**Infrared humanoid toy robot with dart launcher**

**Who and why**
- For children from six who want a robot that drives, gestures, talks, lights up and shoots.
- We sell online. Buyers judge it from a video, and send it back if it arrives broken or an arm snaps in the first week.

**Volume and price**
- 100,000 sets a year: robot, remote, darts, charging lead, booklet.
- A middle-priced toy. Cost counts in every piece.

**Play**
- Handheld remote, at most 150 x 95 mm, with one key per action.
- At least 0.2 m/s on hard indoor floors, turning on the spot. The legs must visibly step.
- Each arm rises from hanging to level, also while driving. One hand holds 20 g.
- At least four suction-tipped darts per load, fired singly, reaching 2.5 m.
- One hour of play per charge, at an average draw of 2.5 W. Recharge within six hours from a 5 V, 500 mA USB-A port.

**Limits**
- Standing, arms down: 390 high, 370 wide, 150 mm deep. Whole set: 1.25 kg.
- Stays up on a 5° slope with both arms raised.
- Survives 50 N fore and aft at one foot, and an arm forced by hand.
- Survives 1 m drops in its carton.

**Toy safety (EN 71-1, IEC 62115)**
- Parts a child can grip hold 90 N pull and 0.34 N m twist.
- Darts at least 57 mm long, striking with under 2,500 J/m².
- Battery spaces open only with a tool, and their screws stay with the doors.

**Our shop**
- A general toy maker: press shop, sewing, moulding in plastics and rubber, die casting, painting and printing, woodwork, assembly lines. Suppliers of electronics, wire goods, turned parts, fasteners and packaging are close by.

---

**What the loads come to**

I plan on a robot of about 0.9 kg, with the remote and the rest adding a little over 0.1 kg. A raised arm weighs about 0.13 kg with darts, its centre some 60 mm from the shoulder axis: 0.13 x 9.81 x 0.06 = 0.08 N m. The claw arm with 20 g at its fingers comes to about the same. Abuse is far worse: 90 N on a hand 135 mm from the shoulder is 12 N m. So the drives are sized for play, and something must yield before the gears do.

**Legs that seem to walk**

True walking loses on its numbers. A thigh of 58 mm swinging 10° each way steps 2 x 58 x sin 10° = 20 mm, so 0.2 m/s needs ten steps a second. Each step also has to carry the weight over one foot, and the feet stand 114 mm apart. Instead each foot has two driven 32 mm wheels at the back and two free rollers under the toe. Pulsing the feet in turn makes the legs step.

A stiff leg would tilt its foot with the swing and lift the rollers, 59 mm ahead of the axle, by 10 mm. So the thigh is one bar of a parallelogram. An acetal link 14 mm behind it keeps the boot level. A rocker in the pelvis makes the legs swing in opposition, and two springs centre it.

At the end of the stride, thigh and link are only 12.2 mm apart. A 50 N push at the floor, 115 mm below the knee, then puts 50 x 115 / 12.2 = 470 N into the link. Its 4 mm steel shaft stands 6.4 mm out of the pelvis to the link's middle, so it sees 470 x 6.4 / 6.3 = 480 MPa, and a little more from the stride's stop, which bears on the same shaft. That is why the link runs close to the pelvis, and why the shaft is hard-drawn spring wire: a plain steel pin could bend. The knee sends the same 470 N up the thigh into the hip shaft, which is still a plain pin in the model.

**One gearbox, five times**

Feet, shoulders and launcher must work independently. One motor with a selector could not raise an arm while driving. Five small brushed motors of size 130 each get the same box: three spur stages of 10 to 40 teeth, 64 to 1, in a two-part ABS case. The motor pinion and output gear are nylon, the two gears between them acetal, all on 2 mm steel shafts in plain bearings.

- **Feet:** 0.7 mN m x 64 x 0.80 = 0.036 N m lasting, or 4.5 N at the floor from both. Rolling and starting need about 1 N. At 156 rpm the robot does 0.26 m/s.
- **Shoulders:** a fourth stage, module 0.8, makes 256 to 1. That gives 0.13 N m lasting against 0.08 needed, at about 230°/s.
- **Launcher:** freeing a dart takes an estimated 0.02 N m, against 0.036 lasting.

Full current at once would rear the robot up. The start is ramped over 0.4 s, and a heel skid 0.5 mm above the floor stops the tilt at about 1°. A toe skid, 1 mm up, stops a forward tilt at about 3°.

**Shoulders that give way**

Without a clutch, 12 N m at the shoulder gear's 16 mm pitch radius would be 750 N on acetal teeth. So the gear drives a keyed hub through 16 sprung ramps. I estimate that they slip at 0.24 N m, while the current limit holds the motor to 0.21. Solid stops end the travel at 0 and 110°, so a timed run finds either end without a sensor. The arm's leads run outside, in hoses from waist to forearm, and nothing twists inside the clutch.

The shoulder axis droops 20° outward. At the top the barrels point 8° up, but also 30° outward, so the player turns the robot to aim.

**Five darts, one cam**

A revolving drum with one spring needs a motor to cock it and an indexing drive. Five fixed barrels let the child do the cocking, and the motor only trips catches. A single-lobed cam lifts each catch 1.4 mm against a bite of 0.8. A star wheel on the same axle works the switch that ends each shot.

Each spring has a rate of about 0.87 N/mm and is squeezed from 4.5 to 14 mm: 12 N, and 0.08 J released. Even if all of that reached the 11 mm cup, it would strike with 0.08 J / 95 mm² = 840 J/m². But the limit counts only the area that touches, which must be at least 0.08 / 2,500 = 32 mm². At about 9 m/s from 0.27 m up, the dart flies 3.5 m before air drag.

**Supply, boards and remote**

An hour at 2.5 W is 2.5 Wh. One 3.7 V lithium pouch cell of 0.9 Ah holds 3.3 Wh in 18 g. Round cells would fill more of the back. The bridges limit each motor, so that all five stalled, with speaker and lamps, draw 2.8 A from a 3 A cell. The charger takes 0.25 A. The rear slide switch cuts the whole supply.

The remote has 27 keys on one silicone mat with carbon pills. Separate switches would add 27 parts to solder. It runs on two AAA cells, which the owner buys.

**Shells for a moulding shop**

At this volume the shells are injection-moulded halves with mostly 1.8 mm walls. Blow moulding would make the hollow bodies, but not their posts, bearings and stops. Each half opens straight from its seam, with drafted skins, posts and ribs. Only the head's ear holes, the visor's sides and the link shaft's holes in the pelvis need side cores.

- **Covers and structure:** ABS, white, lime, grey or painted silver.
- **Lens, visor, button, trim and barrels:** tinted polycarbonate.
- **Gears, wheels, links and catches:** acetal or nylon.
- **Tyres and dart cups:** TPE, the cups moulded onto polypropylene shafts.

Upper-arm halves, waist halves, wheels and gearboxes repeat, which saves tools. Motors, switches, speaker, screws and pins are bought.

**Built on its back**

Gearboxes, feet, legs, launcher, arms and head are finished first. Link shaft, rocker and hip shaft go into the pelvis's back half, and the legs slide on. Waist, torso back, arms and head follow. The leads are plugged while everything lies open, and waist, pelvis and chest close last. The four foot and shoulder motor leads share a plug type, so their first core's colour tells them apart. The owner opens only the two battery doors, each with two captive screws. For repair, six screws from behind free the chest.

**Check against the brief**

- **Size:** met. 347 high to the visor, about 332 wide over the hoses, 119 deep over the feet, within 390 x 370 x 150.
- **Mass:** about 1.0 to 1.1 kg estimated. To be weighed.
- **Remote:** met, 131 x 83 mm within 150 x 95, one key per action.
- **Speed and turning:** 0.26 m/s calculated against 0.2, met. Turning, with the feet driven opposite ways, drags the toe rollers sideways and scrubs the tyres. That and the stepping are to be tested.
- **Arms and 20 g:** torque met. Only motor cogging and gear friction hold a raised arm, so holding is to be tested. So is the claw's grip, as only a rubber ring holds its thumb shut.
- **Darts:** five, singly. The 2.5 m is to be tested with drag.
- **Play and charging:** 3.3 / 2.5 = 1.3 h against 1, met. 3.6 h plus the final taper against 6, met.
- **5° slope:** the centre of mass lies about 24 mm behind the rollers and 190 up, so about 7°. To be tested, as the masses are estimates.
- **50 N at a foot:** to be tested. The link shaft's spring wire bears about twice the 480 MPa, but the plastic round it is unproven. The hip shaft must become spring wire too before release.
- **Forced arm:** missed at the ends of the travel, where the clutch can't help. There 12 N m, taken 16 mm from the axis, puts 750 N on about 9 mm² of ABS: 83 MPa, and ABS yields near 45. Before release the upper arm's lug and the torso's stops need larger bearing faces, and the lug a thicker root: at 11.4 x 2.3 mm it is sheared at about 27 MPa, and ABS yields near 26 in shear. The shoulder gear runs 0.3 mm beside the lug, so its place between lug and gearbox has to be worked out anew; the model still has the small lug and stops. A moulded arm must then hold 90 N at the hand against each stop. Between the stops: to be tested. The slip torque depends on friction and lies only 14% above the motor's limit.
- **Pull, twist and carton drops:** to be tested. Collars and thigh plates hold only by pressed pegs; any that 90 N pulls off must be cemented. The carton has still to be designed.
- **Dart length and energy:** length met, 65 mm against 57. Energy isn't shown until the cup's print is measured. Under 32 mm², it needs a broader lip or a weaker spring.
- **Battery doors:** met. They need a screwdriver, and a washer under the door keeps each screw.
- **Cost:** not costed. Tools, materials, bought parts and assembly must be priced before release.

Other weak spots are mine. The cell has little current in reserve: if the bridges' tolerances can take the draw over 3 A, their limits must come down. The low skids keep the robot on hard floors. If both legs are forced the same way, the rocker's arms bend until the stride's stops take over, at an estimated 15 N a foot.

design.py (build123d, millimetres) builds the pieces and their assembly, and ends with product, the parts list, where each made piece names the folder of its shop programs. Its other words: bodies: what moves as one, the first standing still; joins: how the copies of a body hold; joints: a tree, each at 0 in the pose drawn; stops: copies that meet at the end of a range; loops: pins that close a linkage; couples: gears, screws, belts and cables; followers: pushed along until they touch; rolls: how it runs on the floor; springs: their two ends; cables: drawn only; order: each copy with the way it comes from, and how far; show: about six seconds of the product at work; along: threaded on before the wire is fixed; beside: lies by the product; yearly: how many are made in a year; spec: the ratings, loads, sizes and flows of such a product; drives: what moves each axis; tools: tool points with their payload. Part 1 of 5:

FILE: design.py
"""Infrared humanoid toy robot with a dart launcher, with its remote, darts, charging lead and manual."""
import math
from bisect import bisect
from functools import cache
from itertools import accumulate

from build123d import *


# Each half shell is drawn as it lies in its mould: X (u) across, Y (v) up the robot, Z (w) out of the parting.
# It is its skin less its room; the room takes in all that lies beyond the parting.

# Mouldings
WALL = 1.8
RIB = 1.1  # at its tip
SKIN_DRAFT = 1.5
DRAFT = 1.0
RIB_DRAFT = 0.6
SHUT_DRAFT = 4  # where the cavity shuts on the core, and on the edges of the windows there
CORNER_R, ROOT_R = 0.9, 0.5  # inside corners: between walls, and at the roots of bosses and ribs
ROOT = -1.5  # skins begin this far beyond the parting
TOP = 50  # above every shell
GAP = 0.2  # between mouldings that nest or run
PRESS = 0.06  # a peg over its hole
PEG_D, PEG_GRIP = 3, 2.8
PEG_PRESS, CRUSH, CRUSH_RIB_D = 0.02, 0.2, 0.6  # a cover's peg over its hole; the same for its four crush ribs

# Screw joints, for tapping screws of 2.6
SCREW_D, SCREW_HEAD_D, SCREW_HEAD_H = 2.6, 4.9, 2.15
SHORT_SCREW, LONG_SCREW = 8, 12
PILOT_D, CLEAR_D = 2.08, 2.9
POST_D, SPIGOT = 5.2, 1.0
WELL_D, WELL_BOSS_D, WELL_SEAT = 5.4, 8, 2.9
BOARD_T, BOARD_CORNER = 1.6, 1.5

# Each battery door has two screws M2.5 in brass inserts. A retaining washer in a recess under the door keeps each with its door
DOOR_SCREW, DOOR_SCREW_HEAD, INSERT, RETAINER = (2.5, 8), (5, 2.1), (3.5, 4), (5, 2.5, 0.5)
RECESS, DOOR_BOSS = (5.4, 2.7), (8, 9.1)  # diameter, depth

# Torso: rows are (v, half width, height)
TORSO_ROWS, TORSO_N = ((199.7, 35, 23), (208, 38.5, 27), (218, 45, 31.5), (228, 52, 35), (238, 55.5, 37.5), (252, 56.5, 39), (266, 55, 37.5), (277, 51, 33), (285, 46, 27), (291, 41.5, 19), (294.5, 36, 10)), 2.8
CHEST_HEM = [(0, 202.4), (8, 202.4), (14.5, 211.5), (25, 213.5), (39, 223, 20), (52, 235.5), (62, 237.5)]
BACK_HEM = [(0, 211), (27, 212), (43, 224), (52, 235.5), (62, 237.5)]
HEM_W = 20  # the hems lean about this level
HEM_LAND, HEM_LAND_W = (53.4, 214, 245), (24.6, 22.4)  # blunts their inner edge: half width, from, to; its height in chest and back
SADDLE_Z = 283.5
SADDLE = [(0, SADDLE_Z), (27, SADDLE_Z, 6), (36, 305), (0, 305)]
SOCKET, SOCKET_R = (60, 271), 31.3
ARMOUR = ((232.5, 65, 73, 6, 2.5, 2.5), (235, 59.5, 79, 17, 3, 2.6), (241, 56, 85.5, 25, 3.5, 2.6), (252, 53.5, 92.5, 32, 4, 2.4), (266, 52.5, 99, 35.5, 4, 2.35), (280, 52.5, 103, 36, 4, 2.6), (293, 54, 101, 31.5, 3.8, 2.6),
          (303, 57.5, 97, 23.5, 3.2, 2.5), (309, 62.5, 91.5, 15, 2.8, 2.4), (312.5, 70, 84, 5.5, 2.5, 2.4))
CREST = ((273.5, 78, 88, 33.5, 3, 3), (276, 73.5, 92.5, 38, 4, 4), (282, 71.5, 95, 39, 5, 5), (293, 71, 96.5, 35.5, 5, 4.5), (303, 71, 96.5, 28, 4.5, 4), (310, 71.5, 95, 19, 4, 3.5), (314, 74, 92, 11, 3, 3), (315.8, 79, 87, 4, 2.4, 2.4))
RIDGE = tuple((v, u, u + width, height, 3, 3) for v, u, width, height in ((232, 63, 6, 7), (234.5, 60.5, 9.5, 17.5), (241, 59.5, 10.5, 26), (252, 59.5, 11, 33), (266, 60, 11, 36.8), (280, 60.5, 11, 37.3), (293, 61, 11, 32.8), (303, 61.5, 11, 24.8), (309, 63, 10, 16), (312.8, 66, 6.5, 6.5)))
BUTTON, BUTTON_D, BUTTON_TIP, BUTTON_SEAT, BUTTON_FLANGE, BUTTON_TRAVEL = (0, 247), 22, 44, 34.5, 1.4, 0.25
COLLAR_EDGE = [(0, 224.5), (6.3, 224.5), (8, 234), (14, 239, 8), (17, 247, 14), (14.5, 255, 8), (12, 259, 2), (14, 263), (27, 272.5, 60), (38.5, 285)]
COLLAR_NECK = [(36, 300), (31.5, 300), (28.5, 290), (21.5, 284.5), (15, 278.5, 15), (7, 275.5, 15), (0, 275.5)]
COLLAR_PEGS, COLLAR_PEG_W = [(0, 229.5), (20, 273), (-20, 273)], 31
STERNUM, RIM_RISE = [(0, 201), (3, 201), (8.4, 223), (0, 223)], 1.4  # it runs on from the rim round the collar
DIMPLES, DIMPLE_DEPTH = [((29.5, 263), 4), ((34.5, 268.5), 4.6), ((39.5, 274), 5)], 0.6
BUTTON_PLAY, BUTTON_SPRING = 0.5, (0.35, 5.2, 10, 24, 18.8)  # the spring holds the stem that far off the switch
PACK, PACK_W = [(0, 216), (27, 216, 6), (40, 227, 6), (40, 282.5, 6), (0, 282.5)], 41
BAY, BAY_FLOOR, CELL_SIZE = (-35.5, -4.3, 229.2, 273.7), 31.2, (30, 43, 8)  # a pouch 803040, 43 long over its protection board
BAY_R = 0.7  # the corners of its walls, which stay clear of the cell's ends
CELL_PLUG, CELL_PLUG_SIZE, TROUGH = (sum(BAY[:2]) / 2, 252), (6.5, 25, 4), (230.5, 237, 272.7)  # it lies in a trough under the cell: from, end of its window, to
CELL_PAD = (20, 30, 2.5)  # foam on the door, which presses the cell home
DOOR, DOOR_SCREWS = (-36.7, -2.8, 220.2, 282.3), [(-20, 224.5), (-20, 278)]
SPEAKER, SPEAKER_D, SPEAKER_H, SPEAKER_SEAT = (17.5, 256), 36, 5.5, 38.2
SWITCH_BOARD, SWITCH_BOARD_SIZE, SWITCH_BOARD_W, SWITCH_BOARD_HOLES = (15.3, 231), (34, 21), 30.8, [(-13.9, 0), (13.9, 0)]
SWITCH_AT, SWITCH_TRAVEL, SWITCH_PITCH, SWITCH_SIZE, SWITCH_LEVER = (-4.4, 0), 4, 4.7, (12.7, 6.9, 8), (4, 3, 4.95)  # on that board
JACK_AT, JACK_PITCH, JACK_SIZE, PIN_HOLE_D = (6.7, 0), 4.4, (7, 7, 8.2), 1.6
CHARGE_LAMP, CHARGE_LAMP_HOLE_D = (12.5, -5.2), 2.8  # it shows through the back, and goes out when the cell is full
TACT = (6, 3.5, 3.5, 5)  # the standby switch: side, body, button, height
SWITCH_BOARD_MIDDLE, SWITCH_SOCKETS = (0, -4.5), {"cell": (-8.5, -10.3), "power": (9, -10.3)}
MAIN_SOCKETS = {"power": (25.5, -13.2), "left foot": (16, -13.8), "right foot": (6, -13.8), "left shoulder": (16, 13.8), "right shoulder": (-24, 13.8), "speaker": (25, 13.8),
                "left arm": (34.5, 0), "right arm": (-34.5, 0), "head": (-3, 13.8), "button": (-11, -13.8)}
MAIN_BOARD, MAIN_BOARD_SIZE, MAIN_BOARD_W, MAIN_BOARD_HOLES = (2.5, 255.5), (76, 34), 10, [(u, v) for u in (-33.5, 33.5) for v in (-13.5, 13.5)]  # in the back, its sockets toward the open chest
BUTTON_BOARD_SIZE, BUTTON_BOARD_W, BUTTON_BOARD_HOLES, BUTTON_SOCKET = (42, 14), 20, [(-17, 0), (17, 0)], (9.5, 0)
HOOD_ROWS, HOOD_BORE = ((283.6, 39, 41), (290, 38, 40.5), (295, 36.5, 39), (297, 34.5, 36.5)), 62
HOOD_PEGS, HOOD_PEG_W = [(32, 286.7), (-32, 286.7)], 18.2
TORSO_SCREWS = [(side * u, v, w) for u, v, w in ((68, 241.5, 10), (58, 295.5, 7), (46.5, 251, 16)) for side in (1, -1)]
WAIST_TOP = [(0, 216), (22, 218), (45, 243), (62, 243)]  # under the chest
WAIST_NECK, WAIST_PIN = (20, 13), (27, 208)  # half width and height; where a peg meets the other half
PORT, PORT_D, PORT_HEADING, HOSE_D = (41, 218), 10, -30, 4
HOSE_STOP, PORT_STOP = (6, HOSE_D, 2.5), -0.9  # inside each wall, it takes a pull on the hose off the leads
NECK_D, NECK_FOOT, NECK_FLANGE_D, NECK_TURN, NECK_LUG = 22, 273, 28, 20, (5, 18.5)  # lug: half width at its tip, reach
NECK_STOP_T = 2.4
PAD_D, PAD_T, PAD_SQUEEZE, PAD_Z, CORD = 6, 3, 0.65, 276.2, 1.5  # friction pad and rings; the neck's play takes half of the pad's squeeze
PAD_BORE, PAD_STEM = 4, (4.2, 3)  # the pad's stem is pushed into its boss: diameter, length

# Head
HEAD_FRONT, HEAD_BACK, HEAD_N = (29, 31.5, 33.5, 35, 34, 29.5, 23, 13.5, 5), (15, 19, 24, 27, 26.5, 21.5, 15.5, 8, 3), (2.5, 2.3)
HEAD_ROWS = ((285, 20), (289, 23.5), (297, 27), (309, 29.5), (320, 28.5), (330, 23.5), (337, 17.5), (341.8, 9.5), (343.3, 4))
FACE = [(0, 295.5), (9, 296), (18.5, 299.5, 4), (21, 312), (20, 323, 6), (12, 331.5, 6), (0, 332)]
JAW = [(0, 285.2), (14, 285.2), (24, 292), (26, 318), (21.6, 318), (21.6, 312), (19, 299, 4), (9, 295.4), (0, 295)]
CHIN, JAW_RISE, CHIN_RISE = [(0, 285.4), (8.5, 285.4), (6.3, 298.5), (0, 298.5)], 1.3, 2.6
LENS_T, LENS_EDGE = 1.4, 16
HEAD_SCREWS = [(0, 335.2, 12), (15, 294.5, 14), (-15, 294.5, 14)]
EYE_BOARD, EYE_BOARD_SIZE, EYE_BOARD_W, EYE_BOARD_HOLES = (0, 314), (40, 18), 10, [(-16.5, 0), (16.5, 0)]  # ahead of the seam, close behind the lens
EYES = [(9, 2), (-9, 2)]  # lamps on that board
EYE_PADS, WRIST_PADS = (0, -5.5), (-7.5, 0)  # where the leads end
EAR_Z, EAR_W, EAR_D, EAR_X, EAR_PEG_D, EAR_PIN = 309, 4, 22, (33.6, 38, 39.5), 5, (3, 6.9)  # pin: diameter, radius
EAR_PAD = 8  # backs the visor's cheek against its friction ring
VISOR = [(33.2, 11), (30.5, 19.5), (22.5, 30.2), (12, 36.3), (0, 38.3)]  # (x, radius about the ears)
VISOR_T, VISOR_PULL, VISOR_EDGES, VISOR_BROW, VISOR_LINE_X, VISOR_SWING = 1.6, 75, (13, 140), 32, 22.5, 50  # angles rise from the front

# Pelvis
BELT_ROWS, BELT_ARCH = ((185.8, 40, 30.5), (194, 40.5, 30.5), (197, 38, 28), (201.5, 36.5, 26.5)), 19.5  # the arch clears the thigh
PELVIS_ROWS = ((148, 9, 6), (150, 20, 14), (154, 29, 20), (160, 32, 24), (172, 32, 27), (184, 32, 28.5), (196, 32, 26.5))
SHIELD, SHIELD_RISE = [(0, 152), (6, 152), (16.5, 168, 30), (19.5, 187), (0, 187)], 1.8
APRON, APRON_W = [(0, 180), (6, 181, 8), (15, 187), (0, 187)], 31
BUCKLE, BUCKLE_RISE = [(0, 186.5), (20, 186.5), (24, 196.5), (0, 196.5)], 0.8
BADGE, BADGE_STEPS = (0, 191.5), ((17.5, 6, 32.6), (14.5, 4.8, 33.4))  # triangles: reach, corner radius, w
BADGE_DISH, BADGE_GEM = (11.5, 3.4, 32.8), (6.5, 34.2)  # the dish likewise; the three facets in it: reach, w of their tip
PELVIS_SCREWS = [(side * u, v, w) for u, v, w in ((18, 181.5, 15), (10, 154.3, 6)) for side in (1, -1)]
ROCKER_T, ROCKER_DEPTH, ROCKER_SPINDLE_D, ROCKER_BEARINGS = 4, 8, 4, (156.8, 166.8)  # the springs bend its arms by 0.03
ROCKER_WAIST, ROCKER_JAW, ROCKER_CORE_D = (18, 5.5), 3, 2  # where each arm is slimmest, and its depth there; the depth of a fork's jaw; the hole that cores its middle
CENTRING_X, CENTRING_SEAT, CENTRING_SPRING = 17, 14, (0.7, 5.8, 4, 11.7, 10)  # wire, outside, coils, free, fitted

# Legs: u is the robot's y, w runs sideways from the seam
HIP_Z, KNEE_Z, STRIDE = 173, 115, 10
LEG_X, FOOT_X = 50, 57  # the seams of thigh and foot
HIP, KNEE = (0, HIP_Z), (0, KNEE_Z)
LINK_BACK, LINK_DOWN = 14, 9  # the levelling link, from hip and knee
LINK_TOP, LINK_FOOT = (LINK_BACK, HIP_Z - LINK_DOWN), (LINK_BACK, KNEE_Z - LINK_DOWN)
LINK_X, LINK_T, LINK_W, LINK_WEB, LINK_EYE_D = 38.6, 5, 7, 2, 8
LINK_SLEEVE_D, LINK_SLEEVE_X, LINK_HUB_X, LINK_PAD = 6.8, 32.4, 52, 8.4  # where its upper and lower hubs end; the pelvis's pad round its shaft
LINK_PIN_D, LINK_PIN_L, THUMB_PIN_D, THUMB_PIN_L = 4, 40, 3, 22
HIP_SHAFT_D, HIP_SHAFT_L, LINK_SHAFT_L = 4, 120, 115  # if the links' shaft works loose, the thighs' outer walls keep it in both links
HIP_CAP_D, HIP_CAP_H, HIP_CAP_SEAT = 9.5, 1.2, 5
ROCKER_Z, ROCKER_PIN_D, ROCKER_PIN_BORE, ROCKER_PIN_X, ROCKER_REACH = 161, 6, 2.6, 24.5, 26
HIP_WIRES, WIRE_HOLE_D, PLUG_WINDOW = (0, 182), 4.6, (7.5, 5.5)  # the thigh's window passes a JST PH plug of 5.8 x 4.5
THIGH_INNER = ((118, -31.5, 27, 29, 3, 3), (132, -31, 27, 29, 3, 3), (150, -28, 26, 28, 3, 3), (168, -23.5, 23.5, 26, 3, 3), (180, -17, 17, 23, 3, 3), (186, -11, 11, 21, 3, 3), (189, -4.5, 4.5, 19, 3, 3))
THIGH_OUTER = tuple((*row[:3], height, 2.7, 2.7) for row, height in zip(THIGH_INNER, (25, 23.5, 20, 16, 13, 9.5, 5)))
NOTCH_Z, NOTCH_W, LEAD_IN = 147.5, 17.3, 0.8  # the notch clears the pelvis
KNEE_R, KNEE_W, KNEE_CAP_W = 11.5, 16, 29
TONGUE = [(-24.5, 120), (-22.5, 107, 2), (5, 105, 4), (9.5, 120)]
THIGH_MOUTH = [(-22.8, 122), (-20.5, 100), (21, 100), (21, 122)]  # for the link and the wires
THIGH_SCREWS = [(0, 137.5, 16), (0, 154.5, 6)]  # under the plate
PLATE = [(-8, 182, 2), (8, 182, 2), (14.5, 174, 2), (17.5, 141, 2), (11, 130, 2), (-11, 130, 2), (-17.5, 141, 2), (-14.5, 174, 2)]
PLATE_TOP, PLATE_BEVEL = ((182, 17), (131, 29.5)), 8  # (v, w) at each end of its face
PLATE_FIELD = (4.5, 0.5)  # the sunk field in that face: border, depth
PLATE_PEGS, PLATE_PEG_W = [(0, 163.5), (0, 146)], 14
FOOT = ((2, -59, 50.5, 36, 2.5, 4), (6, -62, 52, 37.5, 2.5, 4), (14, -64, 52.5, 38, 2.5, 4), (22, -63.5, 51.5, 37.2, 2.5, 3.8), (32, -60, 49, 35, 2.4, 3.5), (42, -50, 44, 29.5, 2.3, 3), (49, -39, 38, 21, 2.2, 2.5), (53, -27, 28, 11, 2.2, 2.2))
SEAM_JOG = ((66, 0), (84, LEG_X - FOOT_X))  # (v, w): the seam steps inward up the shin
SHIN_ROWS = ((30, -19, 41, 27, 27), (45, -23, 47, 31, 32), (58, -24, 48, 33, 34), (70, -23.5, 46, 33.5, 31), (80, -24.5, 38.5, 33, 25.5), (90, -27, 30, 32, 21), (101, -28.5, 25, 31.5, 19.5))  # v, front, back, inner, outer
CUFF_ROWS = ((98, -31, 27.5, 26.5, 28.5), (105, -30.5, 27, 26, 28), (111, -27.5, 25, 23, 25))
CUFF_MOUTH = [(-24.7, 107.3), (21.7, 107.3), (21.7, 135), (-24.7, 135)]  # at the knee caps; it widens toward the seam
TOE_CAP = [(-70, -2), (60, -2), (60, 28), (45, 25, 6), (39, 16, 6), (31, 10, 6), (-10, 9), (-14, 18, 4), (-21, 22, 4), (-31, 23), (-38, 30, 10), (-52, 52), (-70, 52)]
SKIRT = [(-35, 60), (-34, 46, 8), (-24, 40), (-16, 37, 4), (-11, 29), (36, 29), (60, 36), (60, 60)]
TRIM = 1.1  # toe cap, welt and skirt stand proud of the band
TOE_GROOVES, TOE_GROOVE_V, TOE_GROOVE = (7, 19), 31, (3.5, 16, 0.2)  # w of each; v; width, length, depth
ANKLE, ANKLE_R, ANKLE_FACE_R, ANKLE_W = (11, 41), 22, 15.5, 39.5
ANKLE_STEP, CAP_SEAM = (25.8, 20.2, 33.5), (0.8, 0.4)  # the ring round its foot: radius low and high, w; the groove across ankle and knee: width, depth
INSTEP, INSTEP_BLOCK, INSTEP_W = (-26, 57), [(-33.5, 44), (-31, 62.5, 5), (-18, 62.5), (-18, 44)], 10.5
BOOT_SCREWS = [(*INSTEP, 0), (-52, 13, 11), (35, 56, 14)]
KNEE_SCREW = [(*KNEE, 16.5)]  # its well is the knee's pivot
WHEEL_D, WHEEL_W, TYRE_T, AXLE_Y, TRACK = 32, 5, 2, 21, 49.5
WHEEL_SPIGOT = (4.4, 5)  # it runs in the boot's wall: diameter, length
SKID, SKID_W = (-58.5, -54.5, 1, 3), 6  # under the toe: it takes the tilt when both arms reach out downhill
HEEL_SKID = (46, 50, 0.5, 3)  # it stops the robot after 1 degree of rearing
TYRE_STRETCH = 0.025
ROLLER_D, ROLLER_W, ROLLER_Y, ROLLER_X, ROLLER_PIN_L = 17, 8, -38, 12, 55
SOLE = [(0, -53), (14, -51, 12), (29.3, -31, 16), (30.3, 33, 4), (20, 42, 8), (0, 44)]  # (x, y) of the boot's floor opening
SOLE_Z, SOLE_T, SOLE_RIM, FOOT_BOX_X = 2, 1.4, 1.6, 7.5

# Shoulders: t runs inward along the axis, r square to it and upward
SHOULDER, SHOULDER_DROOP = (92, 257), 20
ARM_POSE, ARM_RANGE = 18, (0, 110)  # degrees forward from hanging; at the top the barrels point 8 degrees upward and, as the axis droops, 30 outward
ARM_LUG, ARM_LUG_R, ARM_LUG_T, ARM_STOP_W = 10.3, 20.5, 2.3, 4  # the lug's flanks from the axis, its reach, its thickness; the width of its stops
DRUM_R, DRUM_FACE = 18.5, -1.2
HORN_WALL = 2.5
DRUM_BORE_R, DRUM_NECK_R, DRUM_FLANGE_R = 9.2, 12.5, 15.5
BULKHEAD = (6, 8.2)
HORN = ((0.2, -14, 14, 14, 2.1, 2.1), (7, -17, 13, 14, 2.1, 2.1), (16, -17.3, 9.2, 13.2, 2.1, 2.1), (25, -13.8, 3.4, 10.5, 2.1, 2.1), (31.5, -8.5, -1.5, 4, 2.1, 2.1))  # from the elbow up
ELBOW, SPLAY = (106, 242), 5
STUB, STUB_FLANGE, STUB_FLANGE_T, STUB_L, STUB_SCREW = 8, 10.5, 2.6, 15, 9.5  # square ends of upper arm and claw
ELBOW_GATE, ELBOW_RELIEF = 10.9, (4.4, 2, 0.8)  # the forearm's gate marks lie outboard of the square end, in a pocket of the upper arm: width, height, depth
HUB_PLATE, HUB_T, HUB_POST_D, HUB_END = 19, (1.9, 3.9), 5.6, 14.2
HUB_GATE = 1.5  # the plate's keys keep this far from the middle of its sides, where its gate's mark lies
RAMPS, RAMP_R, RAMP_H = 16, (4.5, 8.8), 0.85  # flanks of 26 degrees, with no land between them
ARM_MODULE, ARM_RIM, ARM_PINION_T, ARM_BOX_T = 0.8, (11, 16), (10.7, 17.9), 32.5
ARM_DEPTH = 0.15  # modules more of working depth: the contact ratio is 1.4, and 1.1 with all play taken up
CLUTCH_SPRING, CLUTCH_WASHER = (1.1, 9, 2.5, 11.3, 8.3), (9, 3.2, 0.8)  # the ramps start to climb at 0.24 N m, three times the arm's weight

# Forearms: s runs from the elbow to the wrist; profiles are (radius, s, corner radius)
ELBOW_DOME = [(0, 0), (15.5, 0.4), (22.6, 5, 7), (23.9, 10), (24.9, 10.6), (25.8, 14.5), (28.2, 16.5)]
RIGHT_FOREARM = [*ELBOW_DOME, (36.2, 45, 105), (28.6, 77, ROOT_R), (25.3, 79, CORNER_R), (24.9, 94.4), (0, 95)]
LEFT_FOREARM = [*ELBOW_DOME, (35, 44, 120), (30, 77, 2.5), (27, 80.2), (0, 81)]
MUZZLE_S, WRIST_S = 95, 79.8
SNOUT_R, SNOUT_S, MUZZLE_RING, MUZZLE_LIP = 17, 108.7, ((22.6, 95.1), (20.6, 107.5)), 2.5
SNOUT_BARB, SNOUT_TAB, SNOUT_SLIT = 0.7, (8, 11), 1.2  # the ring snaps over a barbed tab in each half: its width, length
DISC_S, DISC_D, DISC_U = 45, 22, 36.8
LUG_S, LUG_WIDTH, LUG_R = (6, 16), 5, 27
SPINE, SPINE_SIDE = [(0, 35), (8, 35), (8.5, 62), (7.5, 84), (2.5, 92), (0, 92)], [(35, 0), (35, 35.5), (38, 37.3), (60, 37.3), (85, 30.5), (92, 24), (92, 0)]
SPINE_STEP, SPINE_STEP_W = (6.5, 21, 36), 34
NUBS, NUB_D, NUB_W = [(11, 47), (-11, 47)], 8, 34.5
NUB_TAIL = ((11, 30.6, 3.3), (20, 24.6, 2.2))  # each nub fairs out sideways: u, w and radius at each end
SPINE_FOOT, SPINE_FOOT_RISE = [(0, 50), (11.5, 50), (11.5, 70), (9, 76), (0, 76)], 1.1
SIGHT, SIGHT_RISE = [(0, 65), (4.6, 65), (4.6, 79), (2.5, 83), (0, 83)], 1.6
PANEL_LINE, PANEL_LINE_W = [(-10, 17.5), (-10, 41), (14.5, 49), (14, 76)], 1.4
FOREARM_SCREWS = [(side * u, -s, w) for u, s, w in ((16.5, 12.3, 5), (21, 68, 7)) for side in (1, -1)]
WRIST_BOARD, WRIST_BOARD_SIZE, WRIST_BOARD_W, WRIST_BOARD_HOLES = (2, -68), (21, 12), 18.5, [(6.5, 0)]
WRIST_RING_R, WRIST_RING_S = 30.5, (80, 89.8)

# Claw: (u, s)
CLAW = [(-19, 90), (19.5, 90), (22.8, 101, 12), (23, 112, 6), (19.5, 119.5), (18.5, 125, 5), (14, 131), (11, 135), (1, 138, 4), (-7, 138.6, 3), (-12.8, 136.6), (-11.5, 133), (-5, 134.4, 5), (1.5, 131.8, 8), (7.5, 126, 8), (8.4, 117.5, 6), (5, 111), (-1.7, 104.5), (-6.5, 101), (-10, 102.4, 3), (-17, 102.4, 3), (-19, 99)]
CLAW_HOLLOW = [(-17.2, 91.8), (18.1, 91.8), (21, 101), (21.2, 111.6), (17.8, 119), (16.7, 124.2), (12.6, 130), (9.9, 133.4), (3.6, 135.3), (2.6, 133.2), (9.2, 126.7), (10.2, 117), (6.4, 109.8), (-0.5, 103.1), (-6.3, 98), (-10, 100), (-17.2, 100)]
CLAW_W, KNUCKLES, PALM = 13.5, [((-13.5, 96.5), 8.5), ((16, 112), 12), ((13.2, 125.6), 7)], [(3, 90.6), (19, 90.6), (22, 101), (22, 108), (12, 110)]
FINGER, FINGER_W = [(21.5, 114), (20.2, 119.7), (19.2, 125.3, 5), (14.5, 131.5), (11.4, 135.6), (1.1, 138.7, 4), (-7.1, 139.3, 3), (-14, 137), (-12.6, 133.2), (-5, 135.5), (3, 134.5), (13, 124)], 4.5
FINGER_PLATES = [[(11, 118.6), (18.2, 119.6), (17.6, 122.4), (10.2, 121.6)], [(9.2, 128.4), (12.6, 131), (10.4, 134), (3, 136.3), (2.6, 132.6)], [(0.8, 133.4), (1, 136.9), (-7, 137.6), (-11.2, 136.1), (-10.8, 134.3), (-5, 135.3)]]
THUMB_PIVOT, THUMB_W, THUMB_SWING, THUMB_HUB_D, THUMB_TAIL = (-13.5, 96.8), 7, 30, 9, (2.4, 8, 28)  # tail: width, reach, heading
THUMB = [(-17.3, 98.5), (-19, 102), (-22.1, 109.4), (-24.9, 114), (-20.3, 123.2), (-14.5, 126, 2), (-8.7, 120.6, 2), (-12.5, 111), (-9.3, 103.5), (-10.5, 98)]
THUMB_STOP_WEB = [(-7.6, 99.3), (-4.5, 99.3), (-4.5, 101.2), (-7.6, 100.3)]  # ties the outer stop to the wall
THUMB_JOINT = [(-24.9, 114), (-20.3, 123.2), (-14.5, 126, 2), (-8.7, 120.6, 2), (-12.5, 111), (-21.7, 110)]
THUMB_HOLLOW = [(-17.4, 103), (-20.4, 110.2), (-22.8, 114.1), (-19, 121.8), (-14.8, 123.8), (-10.8, 120.1), (-14.4, 111), (-11.4, 103.6)]
CLAW_SCREWS = [(0, -83.5, 0), (15.5, -112, 3)]

BARRELS, BARREL_R, BARREL_D, BARREL_BORE, BARREL_END = 5, 10.3, 8.2, 4.8, 117
LAUNCHER_R, PLATE_T, CATCH_S, CATCH_SLOT = 22.3, 1.4, 88.2, 3
FLANGE_ROOT_R = PLATE_T / 2  # where the magazine's tubes and posts meet its flange
CATCH_W, CATCH_END, CATCH_BITE, CATCH_TRAVEL, CATCH_SPRING = 9, 14, 0.8, 1.6, (0.25, 2.6, 8, 10, 7.2)
PUSHER_D, PUSHER_HEAD, PUSHER_STROKE, DART_SPRING = 6, 1.5, 11, (0.6, 5.9, 9, 24, 19.5)
MAGAZINE_S, MAGAZINE_BORE = CATCH_S - PLATE_T, 6.4  # its front face
MAGAZINE_FLOOR = MAGAZINE_S - PUSHER_HEAD - DART_SPRING[4]
CAM_R, CAM_LIFT, CAM_NOSE, CATCH_NOSE = 4.2, 1.45, 0.6, 0.8
CAM_FOOT, CAM_SLOPE, CATCH_SLOPE = 30, 30, 35  # degrees: from the lobe's middle to each foot; of its flanks at the nose; of a catch's flanks
CAM_GATE, CAM_GATE_POCKET = (2.1, 0), (1.8, 0.6)  # the gate's mark lies in it: diameter, depth
CAM_RELIEF = (6.6, 0.6)  # the barrel block's floor is dished over that mark: diameter, depth
CAM_HUB_D, DOWEL_ANGLES, DOWEL_L = 4.4, (108, 252), 7.5  # the hub runs in the catch plate; the dowels find the magazine before the pushers are met
BARREL_WEB, BARREL_WEB_S = 1.2, 108  # five webs meet between the barrels
STAR_R, STAR_S = 6.2, (59.3, 63.3)
STAR_SLEEVE_D, STAR_SLEEVE_BORE, STAR_SLEEVE_S = 5.4, 3, STAR_S[1] + 0.8  # round the cam's axle, on the magazine
LAUNCHER_SCREW_R, LAUNCHER_SCREW_ANGLES, LAUNCHER_BOX_S = 12.5, (36, 180, 324), 44
INDEX_SWITCH_W, INDEX_SWITCH_SCREW, INDEX_SWITCH_EAR = (8, 15), 8, 1.6  # its body's ends along w; its screw from the plunger

# Gearbox, five times the same: u from the output axle to the idler pin, v along the shafts from the motor's face
MODULE, PINION_TEETH, WHEEL_TEETH, PRESSURE_ANGLE = 0.5, 10, 40, 20
SHIFT, THINNING, ADDENDUM, DEDENDUM = 0.4, 0.12, 0.9, 1.25  # in modules
STAGE = WHEEL_TEETH / PINION_TEETH
CENTRES, ARM_CENTRES = (module * (PINION_TEETH + WHEEL_TEETH) / 2 for module in (MODULE, ARM_MODULE))
SHAFT_D, SHAFT_PLAY, IDLER_PIN_L = 2, 0.16, 12
SHAFT_PRESS, PINION_PRESS = 0.03, 0.08  # on a knurl or flat; on the motor's smooth shaft
FLAT = 0.6  # from an axle's middle to its flat
MOTOR_D, MOTOR_FLATS, MOTOR_L, MOTOR_CAP, MOTOR_BOSS, MOTOR_TAB, MOTOR_SHAFT_L = 20.1, 15.1, 25, 5, (6.1, 1.6), (6.6, 3), 9  # size 130
CASE_WALL, CASE_ROOM, CASE_V, CASE_LUG = 1.3, 11, (1.7, 11.6, 14), (-22, -19.5)  # gear room from, to; front face
CASE_EARS, CASE_EAR_D, CASE_EAR_T = [(8.5, -3.6), (-24.8, -9)], 6.4, 3
CASE_PEGS, CASE_PEG_D = [(-20, 7), (19, -2.3)], 2
GEAR_V = {"pinion": 1.9, "first": 2, "second": 5.3, "output": 8.3}
PINION_L, WHEEL_FACE, CLUSTER_L, OUTPUT_FACE = 5, 2.4, 6, 3
WEB_RECESS = (3, 7.5, 0.5)  # from, to, depth: the gate's mark lies in it
AXLES = {"wheel": (-39.5, 64), "shoulder": (-1, 28), "cam": (-6, 53)}  # first v, length

# Remote: (x, y) from its middle
REMOTE_AT, REMOTE_TURN, REMOTE_H, REMOTE_SEAM, REMOTE_BEVELS = (182, -73), 3.5, 21, 13.5, (8, 3)
REMOTE = [(0, -36.5), (28, -36.5), (33, -42, 3), (57, -42, 4), (66, -32, 4), (58, 12, 6), (60.5, 27, 4), (52, 41, 4), (30, 41), (28, 39), (0, 39)]
PANEL, PANEL_T, PANEL_LEDGE = [(0, -30), (47, -30), (53, -20), (46, 31.5, 4), (0, 31.5)], 1.2, 2
PANEL_GATE = (0, 0)  # its mark lies on the underside, clear of the keys' webs
KEY_RISE, KEYPAD_T, KEY_CLUSTER = 2.2, 0.8, (29, 14.5)
CLUSTER_KEY, CLUSTER_WING = (9, 9), [(0, 6.3), (4.9, 6.3), (10.5, 11.9), (9.9, 13.8), (0, 13.8)]
DEMO_KEY, PROGRAM_KEY = [(0, 14.3), (10, 14.3), (10.6, 16), (8, 22.5), (0, 22.5)], [(0, 2.5), (8.5, 6), (9, 12.5), (0, 12.5)]
STOP_KEY, PLAIN_KEY = [(0, -17.5), (6, -17.5), (8.6, -13), (8, -11.5), (0, -11.5)], (12.4, 6.2)
PLAIN_KEYS = [(8, -6), (29, -5.5), (22, -14.5), (36.5, -14.5), (7.3, -23), (22, -23), (36.5, -23)]  # on each side
KEYPAD_STUDS = [(14, 0.5), (12.2, -14.5), (12.1, 20.5)]  # the panel holds the mat down by these
KEY_WEB, KEY_TRAVEL, PILL = (0.8, 2, 0.5), 0.9, (3.5, 0.5)  # the web's span, rise and wall
KEY_WEB_ACROSS = KEY_WEB[2] * math.hypot(*KEY_WEB[:2]) / KEY_WEB[1]
KEY_STRAP = 4  # the mould fills no thinner web, so it is open at the corners: in silicone of 45 Shore A a key snaps over at 2 N
REMOTE_BOARD_SIZE, REMOTE_BOARD_Z, REMOTE_BOARD_HOLES, REMOTE_RESTS = (94, 62), 15.3, [(42, -5.5), (-42, -5.5)], [(24, 22), (24, -24)]
REMOTE_SCREWS = [(side * u, v, -4) for u, v in ((51.5, 29), (55, -31)) for side in (1, -1)]
HATCH, HATCH_SCREWS, HATCH_SEAT, HATCH_CUP_T = (28, 14), [(34.5, 0), (-34.5, 0)], 4.2, 1.6  # half sizes, for a holder of two AAA cells
HATCH_NICK = (6, 0.6, 1.4)  # at each end of the door, for a finger nail and the door's gate mark: length, width, depth
HOLDER_SIZE, HOLDER_PADS = (52, 24.5, 12), (9, 27.5)
EMITTER_D, EMITTER_L, EMITTER_PINS, EMITTER_HOLE_D = 5, 8.6, [(-1.27, 27.5), (1.27, 27.5)], 0.9

# Darts, lead and manual
DART_L, DART_D, DART_NECK_D, DART_NECK, DART_SEAT = 65, 4.4, 2.6, (11, 15.5), (49, 58)
CUP_D, CUP_SLEEVE_D, CUP_LIP = 11, 7.4, 0.5
DART_KEY, DART_KEY_D = (51.5, 55), 3  # the cup is moulded on, bonds to the shaft and fills this groove
DARTS_AT = [(39, -107, 2), (37, -131, 7), (49, -149, 3), (35, -159, -11), (14, -160, -25)]  # tail x, y; heading
USB_AT, USB_SHELL, USB_GRIP = (-78, -147, 20), (12, 12, 4.5), (17, 15, 7.5)  # tip x, y, heading; length, width, height of USB-A
PLUG_AT, PLUG_BARREL, PLUG_GRIP = (-58, -183, 24), (9.5, 3.5, 1.35), (17, 8)  # DC plug 3.5 x 1.35
RELIEF_L, LEAD_D = 8, 2.8
MANUAL_AT, MANUAL_SIZE = (-178, -74, 3), (138, 226, 0.8)

CUT, KEEP = Mode.SUBTRACT, Mode.INTERSECT
ON_FLOOR = (Align.CENTER, Align.CENTER, Align.MIN)
UP, DOWN, ALONG_U, AGAINST_U, ALONG_V, AGAINST_V = (0, 0, 1), (0, 0, -1), (1, 0, 0), (-1, 0, 0), (0, 1, 0), (0, -1, 0)


def tan(degrees):
    return math.tan(math.radians(degrees))


def polar(radius, degrees, about=(0, 0)):
    return about[0] + radius * math.cos(math.radians(degrees)), about[1] + radius * math.sin(math.radians(degrees))


def mirrored(half):
    """An outline from its half on the +u side."""
    return [*half, *((-p[0], *p[1:]) for p in reversed(half) if p[0])]


def placed(place, bodies):
    return [place * body for body in bodies]


def paired(spots):
    return [(side * u, v) for u, v in spots for side in (1, -1)]


def oblong(u0, u1, v0, v1, *radius):
    return [(u0, v0, *radius), (u1, v0, *radius), (u1, v1, *radius), (u0, v1, *radius)]


def grown(points, by, least=0.0):
    """The outline (u, v, corner radius), anticlockwise, moved outward."""
    if sum(a[0] * b[1] - a[1] * b[0] for a, b in zip(points, [*points[1:], points[0]])) < 0:
        points = points[::-1]
    out = []
    for before, p, after in zip([points[-1], *points], points, [*points[1:], points[0]]):
        a, b = (Vector(p[:2]) - Vector(before[:2])).normalized(), (Vector(after[:2]) - Vector(p[:2])).normalized()
        moved = Vector(p[:2]) + Vector(a.Y + b.Y, -a.X - b.X) * (by / (1 + a.dot(b)))
        radius = max(p[2] + math.copysign(1, a.cross(b).Z) * by, least) if len(p) > 2 else 0
        if a.dot(b) < 1 - 1e-9:
            out.append((moved.X, moved.Y, radius) if radius > 0.05 else (moved.X, moved.Y))
    return out


def outline(points, plane=Plane.XY):
    with BuildSketch(plane) as sketch:
        Polygon(*[p[:2] for p in grown(points, 0)], align=None)
        for radius in dict.fromkeys(p[2] for p in points if len(p) > 2):
            corners = sketch.vertices()
            fillet([min(corners, key=lambda corner: math.dist(p[:2], (corner.X, corner.Y))) for p in points if p[2:] == (radius,)], radius)
    return sketch.sketch


def taper(points, low, high, lean=DRAFT, true_at=0, least=0.1):
    """A loft along w, true to its outline at one level. It narrows upward, or widens if it leans the other way. Its round corners keep the least radius."""
    with BuildPart() as prism:
        loft([outline(grown(points, (true_at - w) * tan(lean), least), Plane.XY.offset(w)) for w in (low, high)], ruled=True)
    return prism.part


def tower(points, low, high, lean=DRAFT, true_at=0, least=0.1):
    """The same body as a drafted prism, unless the draft would use up a round corner."""
    foot, head = (grown(points, (true_at - w) * tan(lean), least) for w in (low, high))
    if any(p[2:] == (least,) for p in foot + head):
        return taper(points, low, high, lean, true_at, least)
    with BuildPart() as prism:
        extrude(outline(foot, Plane.XY.offset(low)), high - low)
        draft(prism.faces().filter_by(Plane.XY, reverse=True), Plane.XY.offset(low), lean)
    return prism.part


def rib(points, low=0.0):
    """What stands inside a shell from that level up to its wall."""
    return tower(points, low, TOP, -RIB_DRAFT, low)


def pit(points, floor=2 * ROOT):
    """What is cut from outside down to that level."""
    return tower(points, floor, TOP, -DRAFT, max(floor, 0))


def shut_off(core, points):
    """A core that runs out through the skin, its end leaning in from that outline for the cavity to shut on."""
    return core & tower(points, ROOT, TOP, SHUT_DRAFT)


def eased(body, way, radius=CORNER_R):
    """A body with the edges rounded of its end that looks that way."""
    with BuildPart() as rounded:
        add(body)
        fillet(rounded.faces().sort_by(Axis((0, 0, 0), way))[-1].edges(), radius)
    return rounded.part


def rooted(body, level, radius=ROOT_R):
    """A boss or rib with its root rounded into a flat wall, whose inside lies at that level."""
    box, margin = body.bounding_box(), 2 * radius
    with BuildPart() as boss:
        add(body)
        add(Solid.make_box(box.size.X + 2 * margin, box.size.Y + 2 * margin, WALL, Plane((box.min.X - margin, box.min.Y - margin, level))))
        wall = boss.faces().filter_by_position(Axis.Z, level - 0.01, level + 0.01).sort_by(lambda face: face.outer_wire().length)[-1]
        fillet(wall.inner_wires()[0].edges(), radius)
    return boss.part


def roots(room, spots, d):
    """The edges where round bosses, d across at their tips, meet a curved wall."""
    on_flank = lambda edge, at: all(0.02 < math.dist(tuple(edge @ t)[:2], at) - d / 2 < 0.7 for t in (0, 0.4, 1))
    return [edge for edge in room.edges().filter_by(GeomType.LINE, reverse=True) if any(on_flank(edge, at) for at in spots)]


def cone(at, d, low, high, draft=0.0):
    """A round feature along w, d across at its low end."""
    plane = Plane.XY.offset(low).shift_origin((*at, low))
    if draft:
        return Solid.make_cone(d / 2, d / 2 - (high - low) * tan(draft), high - low, plane)
    return Solid.make_cylinder(d / 2, high - low, plane)


def hole(at, d, low, high=TOP):
    """A hole that the cavity forms, d across at its low end."""
    return cone(at, d, low, high, -RIB_DRAFT)


def tube(at, d, bore, low):
    """A boss that stands inside a shell, from that level up to its wall. Its bore narrows with the draft."""
    return cone(at, d, low, TOP, -RIB_DRAFT) - cone(at, bore, low - 0.1, TOP + 1, RIB_DRAFT)


def post(at, low):
    return tube(at, POST_D, PILOT_D, low)


def lead_in(at, d, low, high):
    """A straight peg, chamfered at its low end."""
    return Pos(*at) * turned([(0, low), (d / 2 - 0.2, low), (d / 2, low + 0.4), (d / 2, high), (0, high)])


def crush_ribs(at, low):
    return [cone(polar((PEG_D + CRUSH - CRUSH_RIB_D) / 2, 45 + 90 * k, at), CRUSH_RIB_D, low + 0.5, TOP) for k in range(4)]


def peg(at, low):
    """A cover's peg: straight where it grips, and drafted from there to its root."""
    return lead_in(at, PEG_D + PEG_PRESS, low, low + PEG_GRIP) + cone(at, PEG_D + PEG_PRESS, low + PEG_GRIP, TOP, -RIB_DRAFT) + crush_ribs(at, low)


def peg_hole(at, low):
    return cone(at, PEG_D, low - 1, low + PEG_GRIP) + hole(at, PEG_D + GAP, low + PEG_GRIP)


def tall_post(at, low):
    """A post too tall for its pilot pin: tall_post_core hollows the rest of it from outside."""
    return cone(at, POST_D, low, TOP, -RIB_DRAFT) - cone(at, PILOT_D, low - 0.1, low + 8.5, RIB_DRAFT)


def tall_post_core(at, low):
    return hole(at, 2.8, low + 10)


# A screw joint is (u, v, w): the two halves meet at that w in the half with the post. The screw lies in a well of the other half.

def screw_bosses(joints, wells):
    if not wells:
        return [post((u, v), w - SPIGOT) for u, v, w in joints]
    return [cone((u, v), WELL_BOSS_D, -w, TOP, -RIB_DRAFT) - cone((u, v), POST_D + GAP, -w - 1, SPIGOT - w) for u, v, w in joints]


def well_stock(joints):
    """The wells' bosses reach across the parting, so the skin takes them in."""
    return [cone((u, v), WELL_BOSS_D + 2, -w - 1, ROOT + 0.5) for u, v, w in joints if w > 0]


def wells(joints):
    return [hole((u, v), WELL_D, WELL_SEAT - w) + cone((u, v), CLEAR_D, -w - 2, WELL_SEAT - w) for u, v, w in joints]


def insert_seat(at, face):
    """Under a door that lies on that face: the retaining washer's recess, and the hole of the insert."""
    floor = face - RECESS[1]
    return hole(at, RECESS[0], floor) + cone(at, INSERT[0] - PRESS / 2, floor - INSERT[1] - 1, floor)


def insert_boss(at, face):
    return cone(at, DOOR_BOSS[0], face - DOOR_BOSS[1], TOP, -RIB_DRAFT)


def turned(profile):
    """A body of revolution about Z from its half section (radius, z, corner radius)."""
    with BuildPart() as body:
        revolve(outline(profile, Plane.XZ), Axis.Z)
    return body.part


def lying(body, at=(0, 0), heading=90):
    """A body about Z laid into the parting, its axis heading that way from u."""
    return Plane(origin=(*at, 0), x_dir=(0, 0, -1), z_dir=(*polar(1, heading), 0)) * body


def rod(d, start, end, at=(0, 0), heading=90):
    return lying(cone((0, 0), d, start, end), at, heading)


def ball(at, radius):
    return lying(Solid.make_sphere(radius), at, 0)


def beyond():
    return Solid.make_box(800, 800, 80, Plane(origin=(-400, -400, -80)))


def section(v, u0, u1, height, n0, n1, base, lean, shear):
    """Half a superellipse on its chord: n is 2 for an ellipse and 4 for a full shape, toward u0 and toward u1."""
    middle, half, rise = (u0 + u1) / 2, (u1 - u0) / 2, height - base
    lean, fine = min(lean * rise, 0.6 * half), []
    for k in range(401):
        turn, n = k * math.pi / 400, n1 if k < 200 else n0
        up = math.sin(turn) ** (2 / n) if 0 < k < 400 else 0
        fine.append((middle + (half - lean * up) * math.copysign(abs(math.cos(turn)) ** (2 / n), math.cos(turn)), v + shear * (base + rise * up), base + rise * up))
    run = [0, *accumulate(map(math.dist, fine, fine[1:]))]
    spots = [(bisect(run, s := run[-1] * k / 12) - 1, s) for k in range(1, 12)]
    points = [fine[0], *(Vector(fine[i]) + (Vector(fine[i + 1]) - Vector(fine[i])) * ((s - run[i]) / (run[i + 1] - run[i])) for i, s in spots), fine[-1]]
    ways = [Vector(-lean, way * rise * shear, way * rise).normalized() * (run[-1] / 12) for way in (1, -1)]
    return Wire([Edge.make_spline(points, ways, parameters=list(range(13)), scale=False), Edge.make_line(points[-1], points[0])])


def row_at(rows, v):
    """The row at v, on curves that pass through the given rows and don't overshoot them."""
    v = min(max(v, rows[0][0]), rows[-1][0])
    k = min(bisect([r[0] for r in rows], v), len(rows) - 1)
    rate = lambda i, c: (rows[i][c] - rows[i - 1][c]) / (rows[i][0] - rows[i - 1][0])
    blend = lambda p, q: 2 * p * q / (p + q) if p * q > 0 else 0
    slope = lambda i, c: rate(max(i, 1), c) if i in (0, len(rows) - 1) else blend(rate(i, c), rate(i + 1, c))
    h = rows[k][0] - rows[k - 1][0]
    t = (v - rows[k - 1][0]) / h
    return [(1 + 2 * t) * (1 - t) ** 2 * rows[k - 1][c] + t * (1 - t) ** 2 * h * slope(k - 1, c) + t * t * (3 - 2 * t) * rows[k][c] + t * t * (t - 1) * h * slope(k, c) for c in range(1, len(rows[0]))]


@cache
def hull(rows, inset=0.0, ends=None):
    """Half a smooth body through rows (v, u0, u1, height, n0, n1, parting level), moved in by inset. ends: its first and last v, if they don't move with it."""
    first, last = ends or (rows[0][0] + inset, rows[-1][0] - inset)
    rolled = [polar(inset, 90 + 7.5 * k) for k in range(-12, 13)]
    pick = min if inset > 0 else max

    def row(v):
        near, own = [(row_at(rows, v + along), across) for along, across in rolled], row_at(rows, v)
        return [v, -pick(-r[0] - d for r, d in near), pick(r[1] - d for r, d in near), pick(r[2] - d for r, d in near), own[3], own[4], ROOT + (own[5] if len(own) > 5 else 0)]

    fine = [row(first + (last - first) * k / 150) for k in range(151)]
    run = [0, *accumulate(math.hypot(b[0] - a[0], max(abs(q - p) for p, q in zip(a[1:4], b[1:4]))) for a, b in zip(fine, fine[1:]))]
    count, laid = min(max(round(run[-1] / 6), 7), 20), []
    for s in (run[-1] * k / count for k in range(count + 1)):
        i = min(bisect(run, s), 150)
        laid.append(row(fine[i - 1][0] + (fine[i][0] - fine[i - 1][0]) * (s - run[i - 1]) / (run[i] - run[i - 1])))
    wires = []
    for r, a, b in zip(laid, [laid[0], *laid], [*laid[1:], laid[-1]]):
        steep = min(math.hypot(1, max(abs(b[1] - a[1]), abs(b[2] - a[2])) / (b[0] - a[0])), 4)
        wires.append(section(*r, tan(SKIN_DRAFT) * steep, tan(DRAFT) * (1 - 2 * (r[0] - first) / (last - first))))
    return Solid.make_loft(wires)


def even(rows, n):
    """Rows (v, half width, height) of a body that is the same on both sides."""
    return tuple((v, -half, half, height, n, n) for v, half, height in rows)


def patch(rows, rise, points, ends=None, draft=DRAFT, true_at=0):
    """A panel that stands proud of a body within an outline."""
    return hull(rows, -rise, ends) & tower(points, ROOT / 2, TOP, draft, true_at)


@cache
def hollowed(skin, room):
    with BuildPart() as half:
        add(skin)
        add(room, mode=CUT)
    return half.part


def shell(skin, room, flipped=False):
    return hollowed(skin, room).mirror(Plane.XY) if flipped else hollowed(skin, room)


# ---- Torso and waist

TORSO = even(TORSO_ROWS, TORSO_N)
SHOULDER_IN = 180 - SHOULDER_DROOP  # the heading of t

def along(t, r):
    """A place in the left shoulder."""
    return polar(r, SHOULDER_IN - 90, polar(t, SHOULDER_IN, SHOULDER))


ARM_BOX_POSTS = [along(ARM_BOX_T - v, ARM_CENTRES + u) for u, v in CASE_EARS]


def slab(t0, t1, r0, r1):
    return [along(t0, r0), along(t0, r1), along(t1, r1), along(t1, r0)]


def both_sides(body):
    return [body, body.mirror(Plane.YZ)]


def on_board(middle, spots):
    return [(middle[0] + u, middle[1] + v) for u, v in spots]


MAIN_POSTS = on_board(MAIN_BOARD, MAIN_BOARD_HOLES)


def under(hem):
    return mirrored([*hem, (hem[-1][0], 190), (0, 190)])


@cache
def armour_skin():
    with BuildPart() as skin:
        add(hull(ARMOUR))
        add(hull(RIDGE))
        add(hull(CREST))
        add(ball(SOCKET, SOCKET_R))
        fillet(skin.edges(Select.NEW).sort_by(Axis.Z)[-1], CORNER_R)
    return skin.part


@cache
def armour_room():
    with BuildPart() as room:
        add(hull(ARMOUR, WALL))
        add(hull(CREST, WALL))
        add(ball(SOCKET, SOCKET_R - WALL))
        add(shut_off(rod(2 * (DRUM_R + 0.4), -14, BULKHEAD[1] - 1, SHOULDER, SHOULDER_IN), slab(-6, 10, -DRUM_R - 0.35, DRUM_R + 0.35)))
    return room.part


def arm_wedge(reach):
    """The flanks of the upper arm's lug. They lean so that the upper stop's face lies along the pull."""
    lean = ARM_RANGE[1] - 90
    root = ARM_LUG / math.cos(math.radians(lean))
    tip = root - reach * tan(lean)
    plane = Plane(origin=(*along(BULKHEAD[1] - 1, 0), 0), x_dir=(*polar(1, SHOULDER_IN + 90), 0), z_dir=(*polar(1, SHOULDER_IN), 0))
    with BuildPart() as wedge:
        extrude(outline([(0, -root), (reach, -tip), (reach, tip), (0, root)], plane), 5)
    return wedge.part


def arm_stop(back):
    """The arm hangs against the back one, and is raised to the front one. There its motor stalls at its current limit, with the ramps seated, so a timed run finds either end."""
    t0, t1, clear = BULKHEAD[1] - 0.5, BULKHEAD[1] + GAP + WALL, DRUM_FLANGE_R + 2 * GAP
    if back:
        return rib(slab(t0, t1, -clear - ARM_STOP_W - 1, -clear)) - arm_wedge(ARM_LUG_R + 3)
    return rib(slab(t0, t1, ARM_LUG + 0.05, ARM_LUG + ARM_STOP_W), math.sqrt(clear ** 2 - ARM_LUG ** 2))


def shoulder_fittings(back):
    """The bulkhead in which drum and pinion axle run, the arm's stop, and the posts of its gearbox."""
    with BuildPart() as fittings:
        add(rib(slab(BULKHEAD[0] + 0.1, BULKHEAD[1] - 0.1, -30, 27)))
        add(rod(2 * DRUM_NECK_R + GAP, 0, 12, SHOULDER, SHOULDER_IN), mode=CUT)
        add(rod(SHAFT_D + SHAFT_PLAY, 0, 12, along(0, ARM_CENTRES), SHOULDER_IN), mode=CUT)
        add(arm_stop(back))
        if back:
            add([tall_post(at, CASE_EAR_T) for at in ARM_BOX_POSTS])
    return fittings.part


def grille():
    spots = [SPEAKER, *(polar(radius, 360 * k / count, SPEAKER) for radius, count in ((4.4, 6), (8.8, 12), (13.2, 18)) for k in range(count))]
    return [cone(at, 2.8, SPEAKER_SEAT - 2, TOP) for at in spots]


TROUGH_FLOOR, TROUGH_HALF = BAY_FLOOR - CELL_PLUG_SIZE[2] - GAP, CELL_PLUG_SIZE[0] / 2 + ROOT_R


def plug_trough():
    """A seat for the cell's plug, a channel for its leads, and a window to the inside."""
    (u, v), half = CELL_PLUG, CELL_PLUG_SIZE[1] / 2 + ROOT_R
    return [eased(pit(oblong(u - TROUGH_HALF, u + TROUGH_HALF, v - half, v + half), TROUGH_FLOOR), DOWN, ROOT_R), eased(pit(oblong(u - 2.5, u + 2.5, TROUGH[0] + 1, TROUGH[2]), TROUGH_FLOOR), DOWN, ROOT_R),
            pit(oblong(u - TROUGH_HALF, u + TROUGH_HALF, *TROUGH[:2]), TROUGH_FLOOR - 3)]


def bay_walls():
    """The cell's bay and the plug's trough, from inside the robot."""
    with BuildPart() as walls:
        add(rooted(rib(grown(oblong(*BAY, 1), 1.5), BAY_FLOOR - 1.5), PACK_W - WALL, BAY_R))
        add(rib(grown(oblong(CELL_PLUG[0] - TROUGH_HALF, CELL_PLUG[0] + TROUGH_HALF, TROUGH[0], TROUGH[2]), 1.5), TROUGH_FLOOR - 1.5))
        fillet(walls.edges(Select.NEW), BAY_R)
    return walls.part


def on_socket(edge):
    """Whether it is the crease between the torso and a shoulder's ball."""
    spots = [(abs(p.X), p.Y, p.Z) for p in edge.positions((0.2, 0.5, 0.8))]
    return all(u < SOCKET[0] - 4 and w > 0 and abs(math.dist((u, v, w), (*SOCKET, 0)) - SOCKET_R) < 0.02 for u, v, w in spots)


@cache
def torso_skin(back):
    hem = tower(under(BACK_HEM if back else CHEST_HEM), 2 * ROOT, TOP, -SHUT_DRAFT, HEM_W)
    with BuildPart() as skin:
        add(hull(TORSO))
        if back:
            add(tower(mirrored(PACK), 10, PACK_W, true_at=PACK_W))
            fillet(skin.edges(Select.NEW), CORNER_R)
        add([pit(mirrored(SADDLE)), hem], mode=CUT)
        add(both_sides(armour_skin()))
        add(Pos(0, 0, ROOT + GAP) * beyond(), mode=CUT)
        fillet([edge for edge in skin.edges() if on_socket(edge)], ROOT_R)
        if not back:
            edge = mirrored([*COLLAR_EDGE[:-1], (34, 279.8), (0, 279.8)])
            rim = tower(grown(edge, 2.6), 5, TOP, true_at=35) - tower(grown(mirrored([*COLLAR_EDGE, (0, 300)]), 0.3), 4, TOP + 1, -DRAFT, 30)
            add(((rim + tower(mirrored(STERNUM), 5, TOP, true_at=30)) & hull(TORSO, -RIM_RISE)) - hem)
        if back:
            add(eased(pit(oblong(*BAY, 1), BAY_FLOOR), DOWN, BAY_R), mode=CUT)
            add(plug_trough(), mode=CUT)
            add([insert_seat(at, PACK_W) for at in DOOR_SCREWS], mode=CUT)
            add([peg_hole(at, HOOD_PEG_W) for at in HOOD_PEGS], mode=CUT)
            (u, v), jack, lamp = on_board(SWITCH_BOARD, [(x, -y) for x, y in (SWITCH_AT, JACK_AT, CHARGE_LAMP)])  # the board faces the back
            add([pit(oblong(u - 4.5, u + 4.5, v - 2, v + 2), PACK_W - 3), cone(jack, 6, PACK_W - 3, TOP), hole(lamp, CHARGE_LAMP_HOLE_D, PACK_W - 3), *grille()], mode=CUT)
            add([tall_post_core(at, CASE_EAR_T) for at in paired(ARM_BOX_POSTS)] + [tall_post_core(at, MAIN_BOARD_W) for at in MAIN_POSTS], mode=CUT)
            add(well_stock(TORSO_SCREWS))
            add(wells(TORSO_SCREWS), mode=CUT)
        else:
            add([hole(at, d, 10) - hull(TORSO, DIMPLE_DEPTH) for at, d in DIMPLES], mode=CUT)
            add(hole(BUTTON, BUTTON_D + 2 * GAP, BUTTON_SEAT - 1), mode=CUT)
            add([cone(at, PEG_D, COLLAR_PEG_W - 3, TOP) for at in COLLAR_PEGS], mode=CUT)
    return skin.part


def on_bulkhead(edge):
    """Whether it is a long root of a shoulder's bulkhead, which bears the arm."""
    u, v, w = edge @ 0.5
    t = Vector(abs(u) - SHOULDER[0], v - SHOULDER[1]).dot(Vector(polar(1, SHOULDER_IN)))
    return edge.length > 2 * ARM_LUG_R and w > DRUM_FLANGE_R and BULKHEAD[0] - 0.5 < t < BULKHEAD[1] + 0.5
